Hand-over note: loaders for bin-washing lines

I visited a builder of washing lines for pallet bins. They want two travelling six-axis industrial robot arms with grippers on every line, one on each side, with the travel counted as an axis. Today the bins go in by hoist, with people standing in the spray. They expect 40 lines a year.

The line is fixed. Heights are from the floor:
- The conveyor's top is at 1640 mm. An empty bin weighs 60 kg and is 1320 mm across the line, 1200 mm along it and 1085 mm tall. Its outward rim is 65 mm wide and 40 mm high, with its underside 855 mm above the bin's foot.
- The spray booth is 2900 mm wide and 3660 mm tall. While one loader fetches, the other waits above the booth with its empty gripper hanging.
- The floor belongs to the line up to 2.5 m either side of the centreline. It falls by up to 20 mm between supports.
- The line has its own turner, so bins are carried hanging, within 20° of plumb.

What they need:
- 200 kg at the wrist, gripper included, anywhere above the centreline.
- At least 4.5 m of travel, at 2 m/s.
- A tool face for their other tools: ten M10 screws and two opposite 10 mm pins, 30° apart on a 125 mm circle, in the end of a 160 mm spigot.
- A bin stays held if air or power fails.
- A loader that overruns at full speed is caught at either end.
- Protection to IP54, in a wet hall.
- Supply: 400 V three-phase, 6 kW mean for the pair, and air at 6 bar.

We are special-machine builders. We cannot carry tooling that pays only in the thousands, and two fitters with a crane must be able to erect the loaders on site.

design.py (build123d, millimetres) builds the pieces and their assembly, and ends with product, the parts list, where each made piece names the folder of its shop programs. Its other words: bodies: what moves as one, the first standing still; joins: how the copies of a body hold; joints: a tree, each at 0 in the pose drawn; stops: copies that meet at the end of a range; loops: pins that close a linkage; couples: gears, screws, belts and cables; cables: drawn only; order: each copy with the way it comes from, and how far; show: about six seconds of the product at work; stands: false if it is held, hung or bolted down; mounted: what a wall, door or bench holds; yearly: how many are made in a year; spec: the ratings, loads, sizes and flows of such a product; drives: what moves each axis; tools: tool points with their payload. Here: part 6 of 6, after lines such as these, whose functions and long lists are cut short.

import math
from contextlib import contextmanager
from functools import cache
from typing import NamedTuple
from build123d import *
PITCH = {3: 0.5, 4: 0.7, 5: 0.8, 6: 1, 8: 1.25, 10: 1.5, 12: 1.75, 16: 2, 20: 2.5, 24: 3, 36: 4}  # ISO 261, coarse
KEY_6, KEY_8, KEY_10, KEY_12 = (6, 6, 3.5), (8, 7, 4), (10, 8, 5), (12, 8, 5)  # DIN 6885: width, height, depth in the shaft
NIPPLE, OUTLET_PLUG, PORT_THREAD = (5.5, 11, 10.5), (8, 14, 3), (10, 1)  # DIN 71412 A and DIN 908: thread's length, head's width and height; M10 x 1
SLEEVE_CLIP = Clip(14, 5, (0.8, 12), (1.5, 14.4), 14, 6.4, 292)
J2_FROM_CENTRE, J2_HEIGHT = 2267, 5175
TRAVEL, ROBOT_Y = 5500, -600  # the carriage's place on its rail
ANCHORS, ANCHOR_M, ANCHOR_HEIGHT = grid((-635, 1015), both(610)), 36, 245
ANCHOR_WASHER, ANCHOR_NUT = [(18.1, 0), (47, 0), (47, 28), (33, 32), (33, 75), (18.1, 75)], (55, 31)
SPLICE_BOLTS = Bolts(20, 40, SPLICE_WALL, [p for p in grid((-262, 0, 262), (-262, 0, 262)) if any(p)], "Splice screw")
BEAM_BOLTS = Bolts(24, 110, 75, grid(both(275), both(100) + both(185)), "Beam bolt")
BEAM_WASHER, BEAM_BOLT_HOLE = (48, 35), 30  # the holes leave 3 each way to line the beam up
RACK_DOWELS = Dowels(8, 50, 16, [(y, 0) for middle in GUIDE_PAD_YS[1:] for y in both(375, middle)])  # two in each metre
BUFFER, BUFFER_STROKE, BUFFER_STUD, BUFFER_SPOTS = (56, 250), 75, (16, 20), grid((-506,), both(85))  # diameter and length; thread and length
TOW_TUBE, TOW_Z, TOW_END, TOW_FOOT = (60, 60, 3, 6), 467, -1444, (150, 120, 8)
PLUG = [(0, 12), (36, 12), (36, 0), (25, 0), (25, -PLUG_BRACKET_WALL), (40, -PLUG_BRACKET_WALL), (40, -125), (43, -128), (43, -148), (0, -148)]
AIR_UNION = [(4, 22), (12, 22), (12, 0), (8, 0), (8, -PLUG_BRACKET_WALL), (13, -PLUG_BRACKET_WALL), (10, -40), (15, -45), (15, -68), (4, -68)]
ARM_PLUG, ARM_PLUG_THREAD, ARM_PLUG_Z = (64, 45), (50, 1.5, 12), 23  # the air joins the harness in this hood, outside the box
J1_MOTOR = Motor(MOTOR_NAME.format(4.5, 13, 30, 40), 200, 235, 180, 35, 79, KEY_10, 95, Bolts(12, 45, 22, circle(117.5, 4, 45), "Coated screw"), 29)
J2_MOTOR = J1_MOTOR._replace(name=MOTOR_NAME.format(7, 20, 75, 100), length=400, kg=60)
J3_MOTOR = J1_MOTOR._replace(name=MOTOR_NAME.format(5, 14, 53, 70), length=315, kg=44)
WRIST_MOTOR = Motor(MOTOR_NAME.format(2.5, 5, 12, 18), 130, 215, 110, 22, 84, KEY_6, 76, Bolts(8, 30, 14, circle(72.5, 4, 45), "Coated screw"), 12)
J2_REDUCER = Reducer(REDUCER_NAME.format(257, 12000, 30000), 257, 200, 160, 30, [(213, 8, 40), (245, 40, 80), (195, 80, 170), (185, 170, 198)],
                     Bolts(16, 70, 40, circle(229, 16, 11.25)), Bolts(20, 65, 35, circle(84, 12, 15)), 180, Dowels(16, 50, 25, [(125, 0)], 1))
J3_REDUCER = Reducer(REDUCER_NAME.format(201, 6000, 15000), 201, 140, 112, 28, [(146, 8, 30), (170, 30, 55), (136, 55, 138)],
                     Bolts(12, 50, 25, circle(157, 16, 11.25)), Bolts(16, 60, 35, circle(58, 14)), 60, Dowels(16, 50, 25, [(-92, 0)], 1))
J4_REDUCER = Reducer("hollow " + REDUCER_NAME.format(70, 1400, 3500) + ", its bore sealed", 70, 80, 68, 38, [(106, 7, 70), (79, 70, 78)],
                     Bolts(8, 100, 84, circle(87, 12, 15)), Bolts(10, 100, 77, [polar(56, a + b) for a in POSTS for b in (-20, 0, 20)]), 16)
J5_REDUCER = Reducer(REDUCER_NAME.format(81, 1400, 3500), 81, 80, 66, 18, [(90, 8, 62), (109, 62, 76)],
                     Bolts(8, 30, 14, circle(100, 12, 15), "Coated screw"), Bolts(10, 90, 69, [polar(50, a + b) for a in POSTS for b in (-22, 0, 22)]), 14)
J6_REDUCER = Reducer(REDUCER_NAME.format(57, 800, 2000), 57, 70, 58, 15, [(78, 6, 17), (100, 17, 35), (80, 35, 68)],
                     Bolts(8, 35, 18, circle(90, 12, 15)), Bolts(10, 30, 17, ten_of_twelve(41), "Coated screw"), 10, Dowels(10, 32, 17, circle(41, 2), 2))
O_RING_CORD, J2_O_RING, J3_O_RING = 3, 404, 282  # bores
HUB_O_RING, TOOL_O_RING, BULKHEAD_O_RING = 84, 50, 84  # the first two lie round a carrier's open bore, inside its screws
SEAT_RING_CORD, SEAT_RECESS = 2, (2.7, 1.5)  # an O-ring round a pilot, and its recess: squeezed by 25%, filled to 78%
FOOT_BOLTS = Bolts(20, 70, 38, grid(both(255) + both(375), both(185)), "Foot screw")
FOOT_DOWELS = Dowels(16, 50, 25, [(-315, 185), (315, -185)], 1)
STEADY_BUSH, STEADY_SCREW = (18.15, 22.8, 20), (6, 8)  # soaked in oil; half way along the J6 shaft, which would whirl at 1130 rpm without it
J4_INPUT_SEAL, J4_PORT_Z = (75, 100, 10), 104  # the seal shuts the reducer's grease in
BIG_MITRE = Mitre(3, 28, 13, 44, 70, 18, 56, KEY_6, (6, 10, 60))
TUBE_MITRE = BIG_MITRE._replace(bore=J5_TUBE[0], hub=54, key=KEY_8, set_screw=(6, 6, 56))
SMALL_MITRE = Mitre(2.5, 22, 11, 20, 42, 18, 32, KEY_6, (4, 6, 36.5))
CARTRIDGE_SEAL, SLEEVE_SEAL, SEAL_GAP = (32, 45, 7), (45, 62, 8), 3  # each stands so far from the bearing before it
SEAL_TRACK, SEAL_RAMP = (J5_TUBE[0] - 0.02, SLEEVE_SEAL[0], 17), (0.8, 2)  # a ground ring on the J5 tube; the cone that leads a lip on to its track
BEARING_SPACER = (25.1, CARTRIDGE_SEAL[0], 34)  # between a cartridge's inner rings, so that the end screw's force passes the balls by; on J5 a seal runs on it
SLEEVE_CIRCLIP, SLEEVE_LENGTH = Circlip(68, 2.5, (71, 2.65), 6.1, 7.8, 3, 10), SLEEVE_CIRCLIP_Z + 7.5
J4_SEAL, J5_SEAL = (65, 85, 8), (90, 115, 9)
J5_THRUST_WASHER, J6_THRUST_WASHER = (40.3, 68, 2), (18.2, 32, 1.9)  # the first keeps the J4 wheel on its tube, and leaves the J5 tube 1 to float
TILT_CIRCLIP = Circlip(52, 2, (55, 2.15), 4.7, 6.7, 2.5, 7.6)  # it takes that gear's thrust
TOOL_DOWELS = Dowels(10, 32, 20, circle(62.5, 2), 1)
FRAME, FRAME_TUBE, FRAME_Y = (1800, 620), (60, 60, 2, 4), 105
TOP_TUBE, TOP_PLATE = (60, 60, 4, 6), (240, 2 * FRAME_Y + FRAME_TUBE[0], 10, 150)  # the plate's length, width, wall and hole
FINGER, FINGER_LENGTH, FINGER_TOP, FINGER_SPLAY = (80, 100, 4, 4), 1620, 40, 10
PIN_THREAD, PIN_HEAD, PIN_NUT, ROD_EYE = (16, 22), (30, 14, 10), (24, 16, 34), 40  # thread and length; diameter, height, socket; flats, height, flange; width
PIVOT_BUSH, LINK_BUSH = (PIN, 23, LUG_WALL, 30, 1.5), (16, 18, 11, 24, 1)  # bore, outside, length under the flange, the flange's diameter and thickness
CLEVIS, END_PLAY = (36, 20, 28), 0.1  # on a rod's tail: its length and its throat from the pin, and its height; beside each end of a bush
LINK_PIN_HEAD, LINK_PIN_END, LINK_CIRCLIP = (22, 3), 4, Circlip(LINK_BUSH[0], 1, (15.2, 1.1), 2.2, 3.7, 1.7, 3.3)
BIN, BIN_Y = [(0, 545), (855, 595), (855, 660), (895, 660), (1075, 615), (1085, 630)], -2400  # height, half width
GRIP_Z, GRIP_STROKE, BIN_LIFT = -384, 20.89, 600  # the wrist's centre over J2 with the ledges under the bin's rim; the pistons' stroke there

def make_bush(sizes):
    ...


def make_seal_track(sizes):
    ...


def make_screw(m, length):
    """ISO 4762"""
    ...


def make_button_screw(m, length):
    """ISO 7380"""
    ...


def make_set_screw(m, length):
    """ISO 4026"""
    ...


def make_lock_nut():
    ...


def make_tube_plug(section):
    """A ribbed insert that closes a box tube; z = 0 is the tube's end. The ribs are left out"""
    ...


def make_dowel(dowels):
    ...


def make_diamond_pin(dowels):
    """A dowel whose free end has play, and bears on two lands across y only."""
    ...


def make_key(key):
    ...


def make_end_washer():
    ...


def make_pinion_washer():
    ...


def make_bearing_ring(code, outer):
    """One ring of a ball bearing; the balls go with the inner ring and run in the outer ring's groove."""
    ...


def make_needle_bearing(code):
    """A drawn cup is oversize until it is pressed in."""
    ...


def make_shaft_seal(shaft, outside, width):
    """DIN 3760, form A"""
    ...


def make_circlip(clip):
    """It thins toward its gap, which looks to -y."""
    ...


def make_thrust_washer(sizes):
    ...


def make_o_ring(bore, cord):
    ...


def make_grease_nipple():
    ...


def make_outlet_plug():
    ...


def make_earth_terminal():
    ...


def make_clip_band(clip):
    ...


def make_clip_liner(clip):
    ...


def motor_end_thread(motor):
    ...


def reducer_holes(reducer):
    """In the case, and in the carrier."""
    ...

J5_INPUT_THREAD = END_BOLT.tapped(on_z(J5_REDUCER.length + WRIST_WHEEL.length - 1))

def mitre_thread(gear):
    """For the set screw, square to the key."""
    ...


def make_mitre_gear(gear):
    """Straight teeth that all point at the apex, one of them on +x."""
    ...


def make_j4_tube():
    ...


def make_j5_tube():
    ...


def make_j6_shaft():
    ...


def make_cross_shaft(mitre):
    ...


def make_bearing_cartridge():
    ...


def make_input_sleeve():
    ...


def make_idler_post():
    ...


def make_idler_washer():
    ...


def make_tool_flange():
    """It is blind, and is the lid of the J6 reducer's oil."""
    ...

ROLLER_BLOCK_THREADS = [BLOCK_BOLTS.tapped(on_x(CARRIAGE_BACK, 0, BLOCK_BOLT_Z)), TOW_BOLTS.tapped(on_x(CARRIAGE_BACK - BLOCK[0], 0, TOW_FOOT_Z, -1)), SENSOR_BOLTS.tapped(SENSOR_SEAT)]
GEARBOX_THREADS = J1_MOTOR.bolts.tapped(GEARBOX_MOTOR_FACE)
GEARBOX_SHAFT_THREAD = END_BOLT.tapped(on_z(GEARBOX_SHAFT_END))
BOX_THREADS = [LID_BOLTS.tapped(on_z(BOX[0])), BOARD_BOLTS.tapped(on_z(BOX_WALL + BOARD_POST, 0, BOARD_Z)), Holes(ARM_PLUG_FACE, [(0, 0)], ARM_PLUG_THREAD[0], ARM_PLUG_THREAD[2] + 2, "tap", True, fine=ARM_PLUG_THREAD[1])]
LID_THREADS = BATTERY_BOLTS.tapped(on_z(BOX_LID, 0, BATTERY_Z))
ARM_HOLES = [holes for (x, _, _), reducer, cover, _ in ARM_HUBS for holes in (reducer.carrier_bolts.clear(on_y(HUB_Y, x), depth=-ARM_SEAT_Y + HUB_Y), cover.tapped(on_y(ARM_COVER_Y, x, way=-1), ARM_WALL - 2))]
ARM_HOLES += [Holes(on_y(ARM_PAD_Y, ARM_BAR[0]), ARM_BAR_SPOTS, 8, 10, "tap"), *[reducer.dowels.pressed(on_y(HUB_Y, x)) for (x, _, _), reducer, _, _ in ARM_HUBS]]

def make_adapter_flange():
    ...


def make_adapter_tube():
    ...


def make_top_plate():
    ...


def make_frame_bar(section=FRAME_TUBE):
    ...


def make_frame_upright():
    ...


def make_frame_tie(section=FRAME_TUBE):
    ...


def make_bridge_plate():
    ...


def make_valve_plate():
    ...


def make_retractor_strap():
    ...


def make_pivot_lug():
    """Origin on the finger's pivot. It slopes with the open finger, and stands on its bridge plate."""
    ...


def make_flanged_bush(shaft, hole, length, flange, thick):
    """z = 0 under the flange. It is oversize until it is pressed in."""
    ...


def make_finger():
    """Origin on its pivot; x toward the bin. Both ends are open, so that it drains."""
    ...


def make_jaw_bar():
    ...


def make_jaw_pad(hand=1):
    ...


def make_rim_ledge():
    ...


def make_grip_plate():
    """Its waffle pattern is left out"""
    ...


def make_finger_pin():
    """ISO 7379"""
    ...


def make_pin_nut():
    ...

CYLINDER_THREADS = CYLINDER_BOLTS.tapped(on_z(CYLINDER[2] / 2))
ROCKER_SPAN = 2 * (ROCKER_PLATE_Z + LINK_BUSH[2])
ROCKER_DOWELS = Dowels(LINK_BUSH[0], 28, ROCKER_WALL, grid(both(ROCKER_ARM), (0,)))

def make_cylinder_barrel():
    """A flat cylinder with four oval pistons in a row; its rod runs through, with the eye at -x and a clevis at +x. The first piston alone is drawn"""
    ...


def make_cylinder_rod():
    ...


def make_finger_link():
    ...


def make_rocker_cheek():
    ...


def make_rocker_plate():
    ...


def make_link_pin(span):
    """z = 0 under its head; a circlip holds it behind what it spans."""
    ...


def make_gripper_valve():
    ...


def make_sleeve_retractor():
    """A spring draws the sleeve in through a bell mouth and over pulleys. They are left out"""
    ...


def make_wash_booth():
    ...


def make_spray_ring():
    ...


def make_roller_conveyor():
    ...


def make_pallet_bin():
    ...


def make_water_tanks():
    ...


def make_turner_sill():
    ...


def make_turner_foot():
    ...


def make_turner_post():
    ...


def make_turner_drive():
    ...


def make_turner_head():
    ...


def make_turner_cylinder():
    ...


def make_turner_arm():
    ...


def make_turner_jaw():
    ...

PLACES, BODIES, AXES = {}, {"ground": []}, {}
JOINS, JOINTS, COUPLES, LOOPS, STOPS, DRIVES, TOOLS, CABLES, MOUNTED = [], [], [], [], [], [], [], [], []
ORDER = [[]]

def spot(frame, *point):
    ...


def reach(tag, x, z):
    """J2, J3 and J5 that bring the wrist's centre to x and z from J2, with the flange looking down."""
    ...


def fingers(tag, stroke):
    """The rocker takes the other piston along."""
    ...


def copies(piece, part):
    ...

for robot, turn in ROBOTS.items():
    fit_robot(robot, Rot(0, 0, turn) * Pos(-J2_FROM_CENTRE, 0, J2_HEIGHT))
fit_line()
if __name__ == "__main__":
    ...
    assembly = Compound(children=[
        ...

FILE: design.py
        *copies("Big mitre gear", make_mitre_gear(BIG_MITRE)),  # Big mitre gear
        *copies("Tube mitre gear", make_mitre_gear(TUBE_MITRE)),  # Tube mitre gear
        *copies("Small mitre gear", make_mitre_gear(SMALL_MITRE)),  # Small mitre gear
        *copies("J4 tube", make_j4_tube()),  # J4 tube
        *copies("J5 tube", make_j5_tube()),  # J5 tube
        *copies("J6 shaft", make_j6_shaft()),  # J6 shaft
        *copies("Short cross shaft", make_cross_shaft(BIG_MITRE)),  # Short cross shaft
        *copies("Long cross shaft", make_cross_shaft(SMALL_MITRE)),  # Long cross shaft
        *copies("Bearing cartridge", make_bearing_cartridge()),  # Bearing cartridge
        *copies("Input sleeve", make_input_sleeve()),  # Input sleeve
        *copies("Idler post", make_idler_post()),  # Idler post
        *copies("Bearing spacer", make_seal_track(BEARING_SPACER)),  # Bearing spacer
        *copies("Steady bush", make_bush(STEADY_BUSH)),  # Steady bush
        *copies("Tool flange", make_tool_flange()),  # Tool flange
        *copies("Bearing 6004 inner ring", make_bearing_ring("6004", False)),  # Bearing 6004 inner ring
        *copies("Bearing 6004 outer ring", make_bearing_ring("6004", True)),  # Bearing 6004 outer ring
        *copies("Bearing 6205 inner ring", make_bearing_ring("6205", False)),  # Bearing 6205 inner ring
        *copies("Bearing 6205 outer ring", make_bearing_ring("6205", True)),  # Bearing 6205 outer ring
        *copies("Bearing 6008 inner ring", make_bearing_ring("6008", False)),  # Bearing 6008 inner ring
        *copies("Bearing 6008 outer ring", make_bearing_ring("6008", True)),  # Bearing 6008 outer ring
        *copies("Bearing 6012 inner ring", make_bearing_ring("6012", False)),  # Bearing 6012 inner ring
        *copies("Bearing 6012 outer ring", make_bearing_ring("6012", True)),  # Bearing 6012 outer ring
        *copies("Bearing 6818 inner ring", make_bearing_ring("6818", False)),  # Bearing 6818 inner ring
        *copies("Bearing 6818 outer ring", make_bearing_ring("6818", True)),  # Bearing 6818 outer ring
        *copies("Needle bearing HK1816", make_needle_bearing("HK1816")),  # Needle bearing HK1816
        *copies("Needle bearing HK4020", make_needle_bearing("HK4020")),  # Needle bearing HK4020
        *copies("J4 shaft seal", make_shaft_seal(*J4_SEAL)),  # J4 shaft seal
        *copies("J4 input seal", make_shaft_seal(*J4_INPUT_SEAL)),  # J4 input seal
        *copies("J5 shaft seal", make_shaft_seal(*J5_SEAL)),  # J5 shaft seal
        *copies("Cartridge seal", make_shaft_seal(*CARTRIDGE_SEAL)),  # Cartridge seal
        *copies("Sleeve seal", make_shaft_seal(*SLEEVE_SEAL)),  # Sleeve seal
        *copies("Seal track", make_seal_track(SEAL_TRACK)),  # Seal track
        *copies("Circlip 52", make_circlip(TILT_CIRCLIP)),  # Circlip 52
        *copies("Circlip 68", make_circlip(SLEEVE_CIRCLIP)),  # Circlip 68
        *copies("J2 O-ring", make_o_ring(J2_O_RING, O_RING_CORD)),  # J2 O-ring
        *copies("J3 O-ring", make_o_ring(J3_O_RING, O_RING_CORD)),  # J3 O-ring
        *copies("O-ring 50", make_o_ring(TOOL_O_RING, O_RING_CORD)),  # O-ring 50
        *copies("O-ring 84", make_o_ring(HUB_O_RING, O_RING_CORD)),  # O-ring 84
        *copies("O-ring 92", make_o_ring(92, SEAT_RING_CORD)),  # O-ring 92
        *copies("O-ring 110", make_o_ring(110, SEAT_RING_CORD)),  # O-ring 110
        *copies("O-ring 160", make_o_ring(160, SEAT_RING_CORD)),  # O-ring 160
        *copies("O-ring 180", make_o_ring(180, SEAT_RING_CORD)),  # O-ring 180
        *copies("J5 thrust washer", make_thrust_washer(J5_THRUST_WASHER)),  # J5 thrust washer
        *copies("J6 thrust washer", make_thrust_washer(J6_THRUST_WASHER)),  # J6 thrust washer
        *copies("Key 6x6", make_key(KEY_6)),  # Key 6x6
        *copies("Key 8x7", make_key(KEY_8)),  # Key 8x7
        *copies("End washer", make_end_washer()),  # End washer
        *copies("Pinion washer", make_pinion_washer()),  # Pinion washer
        *copies("Idler washer", make_idler_washer()),  # Idler washer
        *copies("Dowel 10x32", make_dowel(TOOL_DOWELS)),  # Dowel 10x32
        *copies("Dowel 8x50", make_dowel(RACK_DOWELS)),  # Dowel 8x50
        *copies("Dowel 16x50", make_dowel(FOOT_DOWELS)),  # Dowel 16x50
        *copies("Diamond pin 10x32", make_diamond_pin(J6_REDUCER.dowels)),  # Diamond pin 10x32
        *copies("Diamond pin 16x50", make_diamond_pin(FOOT_DOWELS)),  # Diamond pin 16x50
        *copies("Grease nipple", make_grease_nipple()),  # Grease nipple
        *copies("Outlet plug", make_outlet_plug()),  # Outlet plug
        *copies("Taper plug", make_set_screw(PORT_THREAD[0], OUTLET_PLUG[0])),  # Taper plug
        *copies("Lock nut", make_lock_nut()),  # Lock nut
        *copies("Earth terminal", make_earth_terminal()),  # Earth terminal
        *copies("Sleeve clip band", make_clip_band(SLEEVE_CLIP)),  # Sleeve clip band
        *copies("Sleeve clip liner", make_clip_liner(SLEEVE_CLIP)),  # Sleeve clip liner
        *copies("Adapter flange", make_adapter_flange()),  # Adapter flange
        *copies("Adapter tube", make_adapter_tube()),  # Adapter tube
        *copies("Top plate", make_top_plate()),  # Top plate
        *copies("Top bar", make_frame_bar(TOP_TUBE)),  # Top bar
        *copies("Top tie", make_frame_tie(TOP_TUBE)),  # Top tie
        *copies("Frame bar", make_frame_bar()),  # Frame bar
        *copies("Frame upright", make_frame_upright()),  # Frame upright
        *copies("Frame tie", make_frame_tie()),  # Frame tie
        *copies("Bridge plate", make_bridge_plate()),  # Bridge plate
        *copies("Valve plate", make_valve_plate()),  # Valve plate
        *copies("Retractor strap", make_retractor_strap()),  # Retractor strap
        *copies("Pivot lug", make_pivot_lug()),  # Pivot lug
        *copies("Pivot bush", make_flanged_bush(*PIVOT_BUSH)),  # Pivot bush
        *copies("Finger", make_finger()),  # Finger
        *copies("Jaw bar", make_jaw_bar()),  # Jaw bar
        *copies("Jaw pad", make_jaw_pad()),  # Jaw pad
        *copies("Mirrored jaw pad", make_jaw_pad(-1)),  # Mirrored jaw pad
        *copies("Rim ledge", make_rim_ledge()),  # Rim ledge
        *copies("Grip plate", make_grip_plate()),  # Grip plate
        *copies("Finger pin", make_finger_pin()),  # Finger pin
        *copies("Pin nut", make_pin_nut()),  # Pin nut
        *copies("Cylinder barrel", make_cylinder_barrel()),  # Cylinder barrel
        *copies("Cylinder rod", make_cylinder_rod()),  # Cylinder rod
        *copies("Rocker plate", make_rocker_plate()),  # Rocker plate
        *copies("Rocker cheek", make_rocker_cheek()),  # Rocker cheek
        *copies("Finger link", make_finger_link()),  # Finger link
        *copies("Link bush", make_flanged_bush(*LINK_BUSH)),  # Link bush
        *copies("Dowel 16x28", make_dowel(ROCKER_DOWELS)),  # Dowel 16x28
        *copies("Rocker pin", make_link_pin(ROCKER_SPAN)),  # Rocker pin
        *copies("Clevis pin", make_link_pin(CLEVIS[2])),  # Clevis pin
        *copies("Circlip 16", make_circlip(LINK_CIRCLIP)),  # Circlip 16
        *copies("Tow tube plug", make_tube_plug(TOW_TUBE)),  # Tow tube plug
        *copies("Frame plug", make_tube_plug(FRAME_TUBE)),  # Frame plug
        *copies("Gripper valve", make_gripper_valve()),  # Gripper valve
        *copies("Sleeve retractor", make_sleeve_retractor()),  # Sleeve retractor
        *copies("Wash booth", make_wash_booth()),  # Wash booth
        *copies("Spray ring", make_spray_ring()),  # Spray ring
        *copies("Water tanks", make_water_tanks()),  # Water tanks
        *copies("Roller conveyor", make_roller_conveyor()),  # Roller conveyor
        *copies("Pallet bin", make_pallet_bin()),  # Pallet bin
        *copies("Turner sill", make_turner_sill()),  # Turner sill
        *copies("Turner foot", make_turner_foot()),  # Turner foot
        *copies("Turner post", make_turner_post()),  # Turner post
        *copies("Turner drive", make_turner_drive()),  # Turner drive
        *copies("Turner head", make_turner_head()),  # Turner head
        *copies("Turner cylinder", make_turner_cylinder()),  # Turner cylinder
        *copies("Turner arm", make_turner_arm()),  # Turner arm
        *copies("Turner jaw", make_turner_jaw()),  # Turner jaw
        *copies("Screw M3x8", make_screw(3, 8)),  # Screw M3x8
        *copies("Screw M4x10", make_screw(4, 10)),  # Screw M4x10
        *copies("Screw M5x10", make_screw(5, 10)),  # Screw M5x10
        *copies("Screw M5x16", make_screw(5, 16)),  # Screw M5x16
        *copies("Screw M6x12", make_screw(6, 12)),  # Screw M6x12
        *copies("Screw M6x18", make_screw(6, 18)),  # Screw M6x18
        *copies("Screw M6x20", make_screw(6, 20)),  # Screw M6x20
        *copies("Screw M6x25", make_screw(6, 25)),  # Screw M6x25
        *copies("Screw M6x60", make_screw(6, 60)),  # Screw M6x60
        *copies("Screw M8x20", make_screw(8, 20)),  # Screw M8x20
        *copies("Screw M8x25", make_screw(8, 25)),  # Screw M8x25
        *copies("Screw M8x30", make_screw(8, 30)),  # Screw M8x30
        *copies("Screw M8x35", make_screw(8, 35)),  # Screw M8x35
        *copies("Screw M8x45", make_screw(8, 45)),  # Screw M8x45
        *copies("Screw M8x100", make_screw(8, 100)),  # Screw M8x100
        *copies("Screw M10x35", make_screw(10, 35)),  # Screw M10x35
        *copies("Screw M10x40", make_screw(10, 40)),  # Screw M10x40
        *copies("Screw M10x90", make_screw(10, 90)),  # Screw M10x90
        *copies("Screw M10x100", make_screw(10, 100)),  # Screw M10x100
        *copies("Screw M12x45", make_screw(12, 45)),  # Screw M12x45
        *copies("Screw M12x50", make_screw(12, 50)),  # Screw M12x50
        *copies("Screw M16x30", make_screw(16, 30)),  # Screw M16x30
        *copies("Screw M16x50", make_screw(16, 50)),  # Screw M16x50
        *copies("Screw M16x60", make_screw(16, 60)),  # Screw M16x60
        *copies("Screw M16x70", make_screw(16, 70)),  # Screw M16x70
        *copies("Screw M20x65", make_screw(20, 65)),  # Screw M20x65
        *copies("Screw M20x150", make_screw(20, 150)),  # Screw M20x150
        *copies("Coated screw M6x25", make_screw(6, 25)),  # Coated screw M6x25
        *copies("Coated screw M8x20", make_screw(8, 20)),  # Coated screw M8x20
        *copies("Coated screw M8x30", make_screw(8, 30)),  # Coated screw M8x30
        *copies("Coated screw M10x30", make_screw(10, 30)),  # Coated screw M10x30
        *copies("Coated screw M10x40", make_screw(10, 40)),  # Coated screw M10x40
        *copies("Coated screw M12x45", make_screw(12, 45)),  # Coated screw M12x45
        *copies("Stainless screw M5x16", make_screw(5, 16)),  # Stainless screw M5x16
        *copies("Stainless screw M5x55", make_screw(5, 55)),  # Stainless screw M5x55
        *copies("Stainless screw M8x25", make_screw(8, 25)),  # Stainless screw M8x25
        *copies("Stainless screw M10x25", make_screw(10, 25)),  # Stainless screw M10x25
        *copies("Button screw M5x12", make_button_screw(5, 12)),  # Button screw M5x12
        *copies("Set screw M4x6", make_set_screw(4, 6)),  # Set screw M4x6
        *copies("Set screw M6x6", make_set_screw(6, 6)),  # Set screw M6x6
        *copies("Set screw M6x8", make_set_screw(6, 8)),  # Set screw M6x8
        *copies("Set screw M6x10", make_set_screw(6, 10)),  # Set screw M6x10
    ])


def made(piece, material, finish, holes=()):
    return {piece: {"folder": piece.lower().replace(" ", "_"), "material": material, "finish": finish, **({"threads": threads(*holes)} if holes else {})}}


def bought(piece, name, material=None, finish=None, kg=None, **more):
    return {piece: {"bought": name, **({"material": material, "finish": finish} if material else {}), **({"grams": round(1000 * kg, 1)} if kg else {}), **more}}

def threads(*patterns):
    return [{"male": False, "d": h.d, "pitch": h.pitch, "from": spot(p, 0, 0, 0), "to": spot(p, 0, 0, -h.depth)} for h in patterns if h.kind == "tap" for p in h.places]


def thread(male, d, pitch, start, end, x=0, y=0):
    return {"male": male, "d": d, "pitch": pitch, "from": [x, y, start], "to": [x, y, end]}


def motor_pieces(name, sizes, paint):
    shares = {"frame": ("aluminium", paint, 0.2), "stator": ("electrical steel and copper", "copper", 0.45), "rotor": ("steel and magnets", "steel", 0.23), "bearing": ("bearing steel", "ground steel", 0.005),
              "brake": ("steel", "blackened steel", 0.09), "encoder": ("PBT-GF30", paint, 0.02)}
    more = {"rotor": {"threads": threads(*motor_end_thread(sizes))}}
    return {k: v for part, (material, finish, share) in shares.items() for k, v in bought(f"{name} {part}", sizes.name, material, finish, share * sizes.kg, **more.get(part, {})).items()}


def reducer_pieces(axis, sizes, finish):
    case, carrier = reducer_holes(sizes)
    parts = {"reducer case": (finish, 0.37, [case]), "reducer carrier": ("blackened steel", 0.37, [carrier]), "reducer disc": ("ground steel", 0.09, []), "main bearing": ("ground steel", 0.02, []),
             "input gear": ("ground steel", 0.04, [J5_INPUT_THREAD] * (sizes is J5_REDUCER))}
    return {k: v for part, (look, share, holes) in parts.items() for k, v in bought(f"{axis} {part}", sizes.name, "alloy steel", look, share * sizes.kg, threads=threads(*holes)).items()}


def screw_pieces():
    """Socket screws are class 12.9, or A4 where it is wet. Coated screws (DIN 267-27) lock themselves on turning shafts, and seal the threads that open into a grease room."""
    standards = {"Screw": "ISO4762", "Coated screw": "ISO4762", "Stainless screw": "ISO4762", "Button screw": "ISO7380", "Set screw": "ISO4026", "Jack screw": "ISO4017"}
    kinds = [(piece, *piece.rsplit(" ", 1)) for piece in PLACES if " " in piece]
    return {piece: {"bought": f"{standards[kind]} {size}", "finish": "stainless steel" if kind == "Stainless screw" else "blackened steel"} for piece, kind, size in kinds if kind in standards}


YELLOW, TEAL, GREY, DARK, BROWN = "#d2ce14 paint", "#7fcaca paint", "#6e7d69 paint", "#4b4b4b paint", "#7d4b0f paint"
S355, IRON, CAST_ALU, GEAR_STEEL = "structural steel S355", "ductile iron", "aluminium A356", "case-hardening steel 16MnCr5"  # the foundry ages A356 to T6, a step that is not listed
CHAIN_NAME = "energy chain 265 x 75, R 280, harnessed with two hybrid cables of 35 and an air hose"
HARNESS_NAME = ("arm harness of 35 mm continuous-flex hybrid robot cable, PUR, rated for R 260 in motion, R 140 fixed and a twist of 180 degrees a metre each way, "
                "with two moulded bend reliefs and a potted breakout with steel-lined screw holes, whose nine tails end in keyed plugs")
GEARBOX_NAME = "right-angle planetary gearbox 7.5:1, 600 Nm"
GUIDE_NAME = "roller guideway 30 x 90, hardened and ground"
BLOCK_NAME = "roller block with three 72 mm track rollers on eccentric studs and two oiled wipers, 45 kN, for a 30 mm guideway"
FELT_NAME = "felt lubricating pinion m4 z18 on a hollow axle, M10 x 1"
CYLINDER_NAME = "four-stage flat air cylinder 63 x 24, through rod with eye and clevis, magnetic pistons with switches, 7100 N at 6 bar, washdown"
LINE_NAME = "bin-washing line: roller conveyor, turner, booth with spray pipes, and settling tanks"

product = {
    "name": "Rail-mounted six-axis loaders, 200 kg, over a bin-washing line",
    "yearly": 40,
    "pieces": {
        **bought("Plinth", "precast concrete plinth with four M36 anchor studs", "concrete", TEAL, 6080, threads=[thread(True, ANCHOR_M, PITCH[ANCHOR_M], 0, ANCHOR_HEIGHT, *p) for p in ANCHORS]),
        **bought("Anchor washer", "spherical washer and sleeve for M36", "steel", TEAL),
        **bought("Anchor nut", "hexagon nut M36, ISO 4032", "steel", TEAL, threads=[thread(False, ANCHOR_M, PITCH[ANCHOR_M], 0, ANCHOR_NUT[1])]),
        **made("Sole plate", S355, TEAL),
        **made("Lower column", S355, TEAL),
        **made("Upper column", S355, TEAL),
        **made("Flare face", S355, TEAL),
        **made("Lower splice flange", S355, TEAL),
        **made("Upper splice flange", S355, TEAL),
        **made("Column cap", S355, TEAL),
        **made("Head plate", S355, TEAL),
        **made("Head rib", S355, TEAL),
        **made("Beam half", S355, TEAL),
        **made("Beam cap", S355, TEAL),
        **made("Beam pad", S355, TEAL),
        **made("End stop", S355, TEAL),
        **made("Stop cheek", S355, TEAL),
        **made("Limit cam", S355, TEAL),
        **made("Tray bracket", S355, TEAL),
        **made("Flare side outer", S355, TEAL),
        **made("Flare rib outer", S355, TEAL),
        **made("Flare side inner", S355, TEAL),
        **made("Flare rib inner", S355, TEAL),
        **made("Guide pad A", S355, TEAL),
        **made("Guide pad B", S355, TEAL),
        **made("Chain tray", "mild steel S235", TEAL),
        **bought("Beam bolt M24x110", "hexagon bolt M24 x 110, 10.9, with captive sleeve washer", "steel", "zinc steel", threads=[thread(True, BEAM_BOLTS.m, PITCH[BEAM_BOLTS.m], -BEAM_WASHER[1], -BEAM_BOLTS.length)]),
        **bought("Splice screw M20x40", "countersunk socket screw M20 x 40, 10.9, ISO 10642", "alloy steel", "blackened steel", threads=[thread(True, SPLICE_BOLTS.m, PITCH[SPLICE_BOLTS.m], -13, -SPLICE_BOLTS.length)]),
        **bought("Foot screw M20x70", "socket screw M20 x 70, 12.9, ISO 4762, with captive spherical washer", "alloy steel", "blackened steel", threads=[thread(True, FOOT_BOLTS.m, PITCH[FOOT_BOLTS.m], -18, -FOOT_BOLTS.length)]),
        **bought("Guideway", GUIDE_NAME, "hardened steel", "ground steel"),
        **bought("Rack", "rack module 4, 40 wide, hardened and ground, a screw every 125 and two dowels a metre", "hardened steel", "ground steel"),
        **bought("Buffer", "hydraulic safety buffer 56 x 250, stroke 75, 3600 Nm, M16 stud", "steel", "blackened steel", 3.4, threads=[thread(True, BUFFER_STUD[0], PITCH[BUFFER_STUD[0]], 0, -BUFFER_STUD[1])]),
        **bought("Chain lying run", CHAIN_NAME, "PA6-GF30", "#4b4b4b plastic", 57),
        **bought("Chain moving run", CHAIN_NAME, "PA6-GF30", "#4b4b4b plastic", 41),
        **made("Carriage", IRON, GREY),
        **bought("Roller block", BLOCK_NAME, "steel", GREY, 21, threads=threads(*ROLLER_BLOCK_THREADS)),
        **bought("Way wiper", BLOCK_NAME, "PA6", "black plastic"),
        **bought("Limit sensor", "inductive safety sensor 40 x 18 x 12, range 5, two outputs, 24 V, IP67", "PBT-GF30", "black plastic", 0.03),
        **bought("Felt pinion axle", FELT_NAME, "steel", "zinc steel", threads=[thread(True, *PORT_THREAD, 0, -9)]),
        **bought("Felt pinion", FELT_NAME, "felt", "#5a5248 plastic"),
        **bought("J1 gearbox case", GEARBOX_NAME, "ductile iron", GREY, 24, threads=threads(GEARBOX_THREADS)),
        **bought("J1 gearbox output", GEARBOX_NAME, "alloy steel", "ground steel", 5, threads=threads(GEARBOX_SHAFT_THREAD)),
        **bought("J1 gearbox input", GEARBOX_NAME, "alloy steel", "ground steel", 2),
        **made("Tow foot", S355, DARK),
        **made("Tow post", S355, DARK),
        **made("Tow arm", S355, DARK),
        **made("Tow pad", S355, DARK),
        **made("Plug bracket", "mild steel S235", DARK),
        **bought("Harness plug", "keyed bulkhead connector M50, hybrid, power contacts 70 A", "aluminium", "blackened steel", threads=[thread(True, 2 * PLUG[3][0], 1.5, 0, PLUG[0][1])]),
        **bought("Harness plug nut", "ring nut M50 x 1.5", "brass", "blackened steel", threads=[thread(False, 2 * PLUG[3][0], 1.5, 0, 10)]),
        **bought("Air union", "bulkhead air union M16 with filter", "aluminium", "blackened steel", threads=[thread(True, 2 * AIR_UNION[3][0], 1.5, 0, AIR_UNION[0][1])]),
        **bought("Air union nut", "ring nut M16 x 1.5", "brass", "blackened steel", threads=[thread(False, 2 * AIR_UNION[3][0], 1.5, 0, 10)]),
        **bought("Junction box", "steel enclosure 220 x 240 x 212, IP65, with glands, terminals and earth stud", "steel", YELLOW, threads=threads(*BOX_THREADS)),
        **bought("Box lid", "lid with seal and two bosses for a steel enclosure 220 x 240", "steel", YELLOW, threads=threads(LID_THREADS)),
        **bought("Arm plug", "keyed hybrid socket M50 with angled plug, power contacts 50 A, air inlet in the hood", "aluminium", "blackened steel", 0.35, threads=[thread(True, *ARM_PLUG_THREAD[:2], 0, -ARM_PLUG_THREAD[2])]),
        **made("Battery board", "FR4", "green plastic"),
        **bought("Battery case", "battery case with four D cells, 6 V, screw cap and sealed foot, IP65", "ABS", YELLOW, 0.8),
        **motor_pieces("J1 motor", J1_MOTOR, GREY),
        **motor_pieces("J2 motor", J2_MOTOR, YELLOW),
        **motor_pieces("J3 motor", J3_MOTOR, YELLOW),
        **motor_pieces("Wrist motor", WRIST_MOTOR, YELLOW),
        **reducer_pieces("J2", J2_REDUCER, "#8f8f3c paint"),
        **reducer_pieces("J3", J3_REDUCER, "#8f8f3c paint"),
        **reducer_pieces("J4", J4_REDUCER, YELLOW),
        **reducer_pieces("J5", J5_REDUCER, "blackened steel"),
        **reducer_pieces("J6", J6_REDUCER, "#9a9c96 paint"),
        **bought("J6 input bearing", J6_REDUCER.name, "bearing steel", "ground steel", 0.02),
        **made("Shoulder base", IRON, YELLOW),
        **made("Stop block", S355, YELLOW),
        **made("Clamp plate", "mild steel S235", YELLOW),
        **bought("Harness clamp half", "half of a block clamp for 54 mm, DIN 3015-1, group 6, ribbed", "PP", "black plastic"),
        **made("Lower arm", IRON, YELLOW),
        **made("J2 hub cover", "aluminium 5052-H32", YELLOW),
        **made("J3 hub cover", "aluminium 5052-H32", YELLOW),
        **bought("Hub cap", "sealing end cap VK 72 x 9, nitrile on steel", "rubber NBR", "black rubber", 0.05),
        **made("Window cover", "aluminium 5052-H32", YELLOW),
        **made("Elbow housing", CAST_ALU, YELLOW),
        **made("Gear case", CAST_ALU, YELLOW),
        **made("Gear cover", CAST_ALU, YELLOW),
        **made("Forearm", CAST_ALU, YELLOW),
        **made("Wrist housing", CAST_ALU, YELLOW),
        **made("Wrist cover", CAST_ALU, YELLOW),
        **made("Tilting body", CAST_ALU, YELLOW),
        **made("J4 housing", "aluminium 6061-T6", YELLOW),
        **made("Gear case gasket", "rubber NBR", "black rubber"),
        **made("Wrist gasket", "rubber NBR", "black rubber"),
        **bought("Harness splitter", HARNESS_NAME, "PA6-GF30", "black plastic", 0.8),
        **bought("Bend relief", HARNESS_NAME, "rubber PU", "black rubber"),
        **made("J1 pinion", GEAR_STEEL, "ground steel"),
        **made("Motor pinion", GEAR_STEEL, "ground steel"),
        **made("J5 pinion", GEAR_STEEL, "ground steel"),
        **made("Idler gear", GEAR_STEEL, "ground steel"),
        **made("J4 wheel", GEAR_STEEL, "ground steel"),
        **made("J5 wheel", GEAR_STEEL, "ground steel"),
        **made("J6 wheel", GEAR_STEEL, "ground steel"),
        **made("Wrist wheel", GEAR_STEEL, "ground steel"),
        **bought("Big mitre gear", "mitre gear m3 z28, bore 18, case-hardened and lapped", "hardened steel", "ground steel", threads=threads(mitre_thread(BIG_MITRE))),
        **bought("Tube mitre gear", "mitre gear m3 z28, bore 40, case-hardened and lapped", "hardened steel", "ground steel", threads=threads(mitre_thread(TUBE_MITRE))),
        **bought("Small mitre gear", "mitre gear m2.5 z22, bore 18, case-hardened and lapped", "hardened steel", "ground steel", threads=threads(mitre_thread(SMALL_MITRE))),
        **made("J4 tube", "alloy steel 42CrMo4", "steel"),
        **made("J5 tube", "alloy steel 42CrMo4", "steel"),
        **made("J6 shaft", "hardened shaft steel", "ground steel"),
        **made("Short cross shaft", "alloy steel 42CrMo4", "steel"),
        **made("Long cross shaft", "alloy steel 42CrMo4", "steel"),
        **made("Bearing cartridge", "steel C45", "steel"),
        **made("Input sleeve", "steel C45", "steel"),
        **made("Idler post", "steel C45", "steel"),
        **made("Bearing spacer", "steel C45", "ground steel"),
        **made("Steady bush", "sintered bronze", "bronze"),
        **made("Tool flange", "steel C45", "blackened steel"),
        **bought("Bearing 6004 inner ring", "ball bearing 6004 2RS C3", "bearing steel", "ground steel"),
        **bought("Bearing 6004 outer ring", "ball bearing 6004 2RS C3", "bearing steel", "ground steel"),
        **bought("Bearing 6205 inner ring", "ball bearing 6205 C3, open", "bearing steel", "ground steel"),
        **bought("Bearing 6205 outer ring", "ball bearing 6205 C3, open", "bearing steel", "ground steel"),
        **bought("Bearing 6008 inner ring", "ball bearing 6008 C3, open", "bearing steel", "ground steel"),
        **bought("Bearing 6008 outer ring", "ball bearing 6008 C3, open", "bearing steel", "ground steel"),
        **bought("Bearing 6012 inner ring", "ball bearing 6012 2RS C3", "bearing steel", "ground steel"),
        **bought("Bearing 6012 outer ring", "ball bearing 6012 2RS C3", "bearing steel", "ground steel"),
        **bought("Bearing 6818 inner ring", "ball bearing 6818 2RS C3", "bearing steel", "ground steel"),
        **bought("Bearing 6818 outer ring", "ball bearing 6818 2RS C3", "bearing steel", "ground steel"),
        **bought("Needle bearing HK1816", "drawn cup needle bearing HK1816 2RS", "bearing steel", "ground steel"),
        **bought("Needle bearing HK4020", "drawn cup needle bearing HK4020 2RS", "bearing steel", "ground steel"),
        **bought("J4 shaft seal", "rotary shaft seal 65 x 85 x 8, DIN 3760 A", "rubber NBR", "black rubber"),
        **bought("J4 input seal", "rotary shaft seal 75 x 100 x 10, DIN 3760 A", "rubber NBR", "black rubber"),
        **bought("J5 shaft seal", "rotary shaft seal 90 x 115 x 9, DIN 3760 A", "rubber NBR", "black rubber"),
        **bought("Cartridge seal", "rotary shaft seal 32 x 45 x 7, DIN 3760 A", "rubber NBR", "black rubber"),
        **bought("Sleeve seal", "rotary shaft seal 45 x 62 x 8, DIN 3760 A", "rubber NBR", "black rubber"),
        **bought("Seal track", "inner ring IR 40 x 45 x 17 for a lip seal, hardened, ground free of lead", "bearing steel", "ground steel"),
        **bought("Circlip 52", "bore circlip DIN 472 52 x 2, groove 55 x 2.15", "spring steel", "blackened steel"),
        **bought("Circlip 68", "bore circlip DIN 472 68 x 2.5, groove 71 x 2.65", "spring steel", "blackened steel"),
        **bought("J2 O-ring", f"ORING {J2_O_RING}x{O_RING_CORD}"),
        **bought("J3 O-ring", f"ORING {J3_O_RING}x{O_RING_CORD}"),
        **bought("O-ring 50", f"ORING {TOOL_O_RING}x{O_RING_CORD}"),
        **bought("O-ring 84", f"ORING {HUB_O_RING}x{O_RING_CORD}"),
        **bought("O-ring 92", "ORING 92x2"),
        **bought("O-ring 110", "ORING 110x2"),
        **bought("O-ring 160", "ORING 160x2"),
        **bought("O-ring 180", "ORING 180x2"),
        **bought("J5 thrust washer", "thrust washer 40 x 68 x 2, lined with bronze and PTFE, 10 MPa m/s in oil", "steel", "bronze"),
        **bought("J6 thrust washer", "thrust washer 18 x 32 x 2, lined with bronze and PTFE, 10 MPa m/s in oil", "steel", "bronze"),
        **bought("Key 6x6", "parallel key DIN6885 A 6 x 6 x 18", "steel C45", "steel"),
        **bought("Key 8x7", "parallel key DIN6885 A 8 x 7 x 18", "steel C45", "steel"),
        **bought("End washer", "shaft end washer 9 x 32 x 4", "steel", "blackened steel"),
        **bought("Pinion washer", "shaft end washer 9 x 52 x 4", "steel", "blackened steel"),
        **bought("Idler washer", "shaft end washer 11 x 26 x 5", "steel", "blackened steel"),
        **bought("Dowel 10x32", "ISO2338 10x32"),
        **bought("Dowel 8x50", "ISO2338 8x50"),
        **bought("Dowel 16x50", "ISO2338 16x50"),
        **bought("Diamond pin 10x32", "diamond locating pin 10 x 32, shank m6, head 9.96 x 15, hardened", "hardened steel", "ground steel"),
        **bought("Diamond pin 16x50", "diamond locating pin 16 x 50, shank m6, head 15.96 x 25, hardened", "hardened steel", "ground steel"),
        **bought("Grease nipple", "grease nipple M10x1, DIN 71412 A, straight", "steel", "zinc steel", threads=[thread(True, *PORT_THREAD, 0, -NIPPLE[0])]),
        **bought("Outlet plug", "screw plug DIN908 M10x1, hexagon socket 5, with captive seal", "steel", "zinc steel", threads=[thread(True, *PORT_THREAD, 0, -OUTLET_PLUG[0])]),
        **bought("Taper plug", "taper screw plug DIN906 M10x1, hexagon socket 5", "steel", "blackened steel", threads=[thread(True, *PORT_THREAD, 0, -OUTLET_PLUG[0])]),
        **bought("Lock nut", "ISO7040 M6", "steel", "zinc steel"),
        **bought("Earth terminal", "bare ring terminal 6 mm2, M6", "copper", "tin"),
        **bought("Sleeve clip band", "P-clip 14 mm, band 12 wide, rubber-lined steel, M5", "steel", "zinc steel"),
        **bought("Sleeve clip liner", "P-clip 14 mm, band 12 wide, rubber-lined steel, M5", "rubber EPDM", "black rubber", flexible=True),
        **made("Adapter flange", S355, BROWN),
        **made("Adapter tube", S355, BROWN),
        **made("Top plate", S355, BROWN),
        **made("Top bar", S355, BROWN),
        **made("Top tie", S355, BROWN),
        **made("Frame bar", S355, BROWN),
        **made("Frame upright", S355, BROWN),
        **made("Frame tie", S355, BROWN),
        **made("Bridge plate", S355, BROWN),
        **made("Valve plate", S355, BROWN),
        **made("Retractor strap", S355, BROWN),
        **made("Pivot lug", S355, "#0f6e6e paint"),
        **bought("Pivot bush", "flanged composite bush 20 x 23 x 16.5, flange 30, dry running, 60 MPa in motion", "mild steel strip with sintered bronze and PTFE lining", "bronze", 0.016),
        **made("Finger", "aluminium 6061-T6", GREY),
        **made("Jaw bar", "aluminium 6061-T6", GREY),
        **made("Jaw pad", "acetal (POM)", "#e09a28 plastic"),
        **made("Mirrored jaw pad", "acetal (POM)", "#e09a28 plastic"),
        **made("Rim ledge", "acetal (POM)", "#e09a28 plastic"),
        **bought("Grip plate", "gripper pad 50 x 20 x 10, waffled nitrile rubber on an aluminium back, counterbored for two M5", "aluminium, faced with nitrile", "black rubber", 0.02),
        **bought("Finger pin", "shoulder screw 20 x 100, M16, ISO 7379", "stainless steel", "stainless steel", threads=[thread(True, PIN_THREAD[0], PITCH[PIN_THREAD[0]], -FINGER[1], -FINGER[1] - PIN_THREAD[1])]),
        **bought("Pin nut", "flange lock nut M16", "stainless steel", "stainless steel", threads=[thread(False, PIN_THREAD[0], PITCH[PIN_THREAD[0]], 0, PIN_NUT[1])]),
        **bought("Cylinder barrel", CYLINDER_NAME, "aluminium", "aluminium", 3.6, threads=threads(CYLINDER_THREADS)),
        **bought("Cylinder rod", CYLINDER_NAME, "stainless steel", "stainless steel", 1.6),
        **made("Rocker plate", S355, BROWN),
        **made("Rocker cheek", S355, BROWN),
        **made("Finger link", "aluminium 6061-T6", GREY),
        **bought("Link bush", "flanged composite bush 16 x 18 x 12, flange 24, dry running, 60 MPa in motion", "mild steel strip with sintered bronze and PTFE lining", "bronze", 0.007),
        **bought("Dowel 16x28", "ISO2338 16x28", "stainless steel", "stainless steel"),
        **bought("Rocker pin", "headed pin 16 x 56, grooved for a circlip", "stainless steel", "stainless steel"),
        **bought("Clevis pin", "headed pin 16 x 32, grooved for a circlip", "stainless steel", "stainless steel"),
        **bought("Circlip 16", "shaft circlip DIN 471 16 x 1, groove 15.2 x 1.1", "stainless spring steel", "stainless steel"),
        **bought("Tow tube plug", "ribbed insert for box tube 60 x 60 x 3", "HDPE", "black plastic"),
        **bought("Frame plug", "ribbed insert for box tube 60 x 60 x 2", "HDPE", "black plastic"),
        **bought("Gripper valve", "solenoid valve 5/2, double coil, 24 V 2 W, IP67, with pilot check valves and sockets for four switches", "aluminium", "aluminium", 0.5),
        **bought("Sleeve retractor", "spring retractor for a 14 mm sleeve, pays out 1.6 m at 40 N", "PA6-GF30", "black plastic", 2.6),
        **bought("Wash booth", LINE_NAME, "stainless steel", "#b29058 paint", 1400, prop=True),
        **bought("Spray ring", LINE_NAME, "PVC", "#2f2fb0 plastic", 60, prop=True),
        **bought("Water tanks", LINE_NAME, "PP", "#827da5 plastic", 120, prop=True),
        **bought("Roller conveyor", LINE_NAME, "steel", "#96b7c6 paint", 520, prop=True),
        **bought("Pallet bin", "pallet bin", "HDPE", "#c8b01e plastic", 60, prop=True),
        **bought("Turner sill", LINE_NAME, "steel", "#a0a0a0 paint", 300, prop=True),
        **bought("Turner foot", LINE_NAME, "steel", GREY, 90, prop=True),
        **bought("Turner post", LINE_NAME, "steel", "#96b7c6 paint", 110, prop=True),
        **bought("Turner drive", LINE_NAME, "steel", "#7470bf paint", 40, prop=True),
        **bought("Turner head", LINE_NAME, "steel", GREY, 30, prop=True),
        **bought("Turner cylinder", LINE_NAME, "aluminium", "#7470bf paint", 20, prop=True),
        **bought("Turner arm", LINE_NAME, "steel", GREY, 5, prop=True),
        **bought("Turner jaw", LINE_NAME, "steel", "#e09a28 plastic", 2, prop=True),
        **screw_pieces(),
    },
    "bodies": BODIES,
    # Screws and set screws that have no coating or lock nut go in with threadlocker, and flanges of grease rooms that have no O-ring or gasket get anaerobic sealant; neither is a join here
    "joins": JOINS,
    "joints": JOINTS,
    "stops": STOPS,
    "loops": LOOPS,
    "couples": COUPLES,
    # Rated: what a drive gives for any time at low speed, within its reducer's running torque and 0.8 of stall torque times ratio (J1: 0.9).
    # Peak: the controller's limit, under what reducer and bolt circles bear. Top speed takes a motor's power for the seconds of a move
    # The gripper and an empty bin of 60 kg ask 2600 Nm of J4 and J5 if held level, so a bin is carried within 20 degrees of plumb, and the turner turns it over
    "drives": DRIVES,
    "tools": TOOLS,
    # Supplies, all from the controller's cabinet by the sockets at the chain's fixed end, two feeds in the chain, the bulkhead plugs and the terminals:
    #   six amplifier outputs, 400 V three-phase, fused in the cabinet; holding and peak: J1 18 and 48 A, J2 35 and 66 A, J3 23 and 45 A, J4 to J6 7 and 13 A
    #   six 24 V brake outputs, 1.5 A each; 5 V 2 A for the encoders, and 6 V 1 mA from the battery case through the board's fuse and diode; 24 V 1 A for the gripper and the limit sensor
    #   the cabinet's two-channel stop circuit opens the amplifiers' contactors and the brake outputs, so that every brake closes; the fence and its gate switch are not drawn
    # Cores, to EN 60204-1 for enclosed and grouped cables: J1 6 mm2 (19 A), J2 16 mm2 (35 A), J3 10 mm2 (26 A), J4 to J6 1.5 mm2 (8 A). One feed has J1 and J2, the other the arm
    # J1, J2: a 16 or 22 mm cable (four cores, brake, thermistor) and an 8 mm encoder cable each, from the junction box
    # J3 to J6: the 35 mm continuous-flex harness, whose cores, screened pairs and hose lie in one jacket, to the breakout; then an 18 or 11 mm tail and an encoder tail each
    # Limit sensor: a 5 mm lead to the junction box; both its outputs lie in the stop circuit
    # Earth: each motor's fourth core earths its frame and the casting under it; the rail and the carriage have a lead and a screw of their own; the lower arm carries nothing electric
    # Air, 6 bar: a hose through the chain to the air union, and past the junction box to the hood of the arm's plug
    # Gripper: air, both valve coils (robot outputs 1 and 2) and the piston switches (inputs 1 to 4) in the 14 mm sleeve from the breakout. Its check valves keep the grip for a time if air or power fails, until the trapped air has leaked away
    "cables": CABLES,
    "order": ORDER[0],
    "stands": False,
    "mounted": MOUNTED,
    "show": [
        {"move": {"left J1": -1100, **reach("left", 1900, 900), "left J4": 20, **reach("right", 1500, 1400), "right J4": -40}, "seconds": 1.2},
        {"move": {"left J1": BIN_Y - ROBOT_Y, **reach("left", J2_FROM_CENTRE, 600), "left J4": 0, "left J6": 180, **reach("right", 2000, 1250), "right J4": 0, "right J6": 90}, "seconds": 1.4},
        {"move": {**reach("left", J2_FROM_CENTRE, GRIP_Z), "right J1": -900, "right J6": 0}, "seconds": 1.2},
        {"move": {**fingers("left", GRIP_STROKE), **reach("right", 2150, 1100)}, "seconds": 0.6},
        *[{"move": {**reach("left", J2_FROM_CENTRE, GRIP_Z + lift), "bin": lift}, "seconds": 0.125, "steady": True} for lift in range(50, BIN_LIFT + 1, 50)],
    ],
    "spec": {
        "grams": 44000000,
        "volts": 400,
        "watts": 6000,
        "ip": 54,
        "mates": [[tool["on"], "PCD 125"] for tool in TOOLS],
    },
}
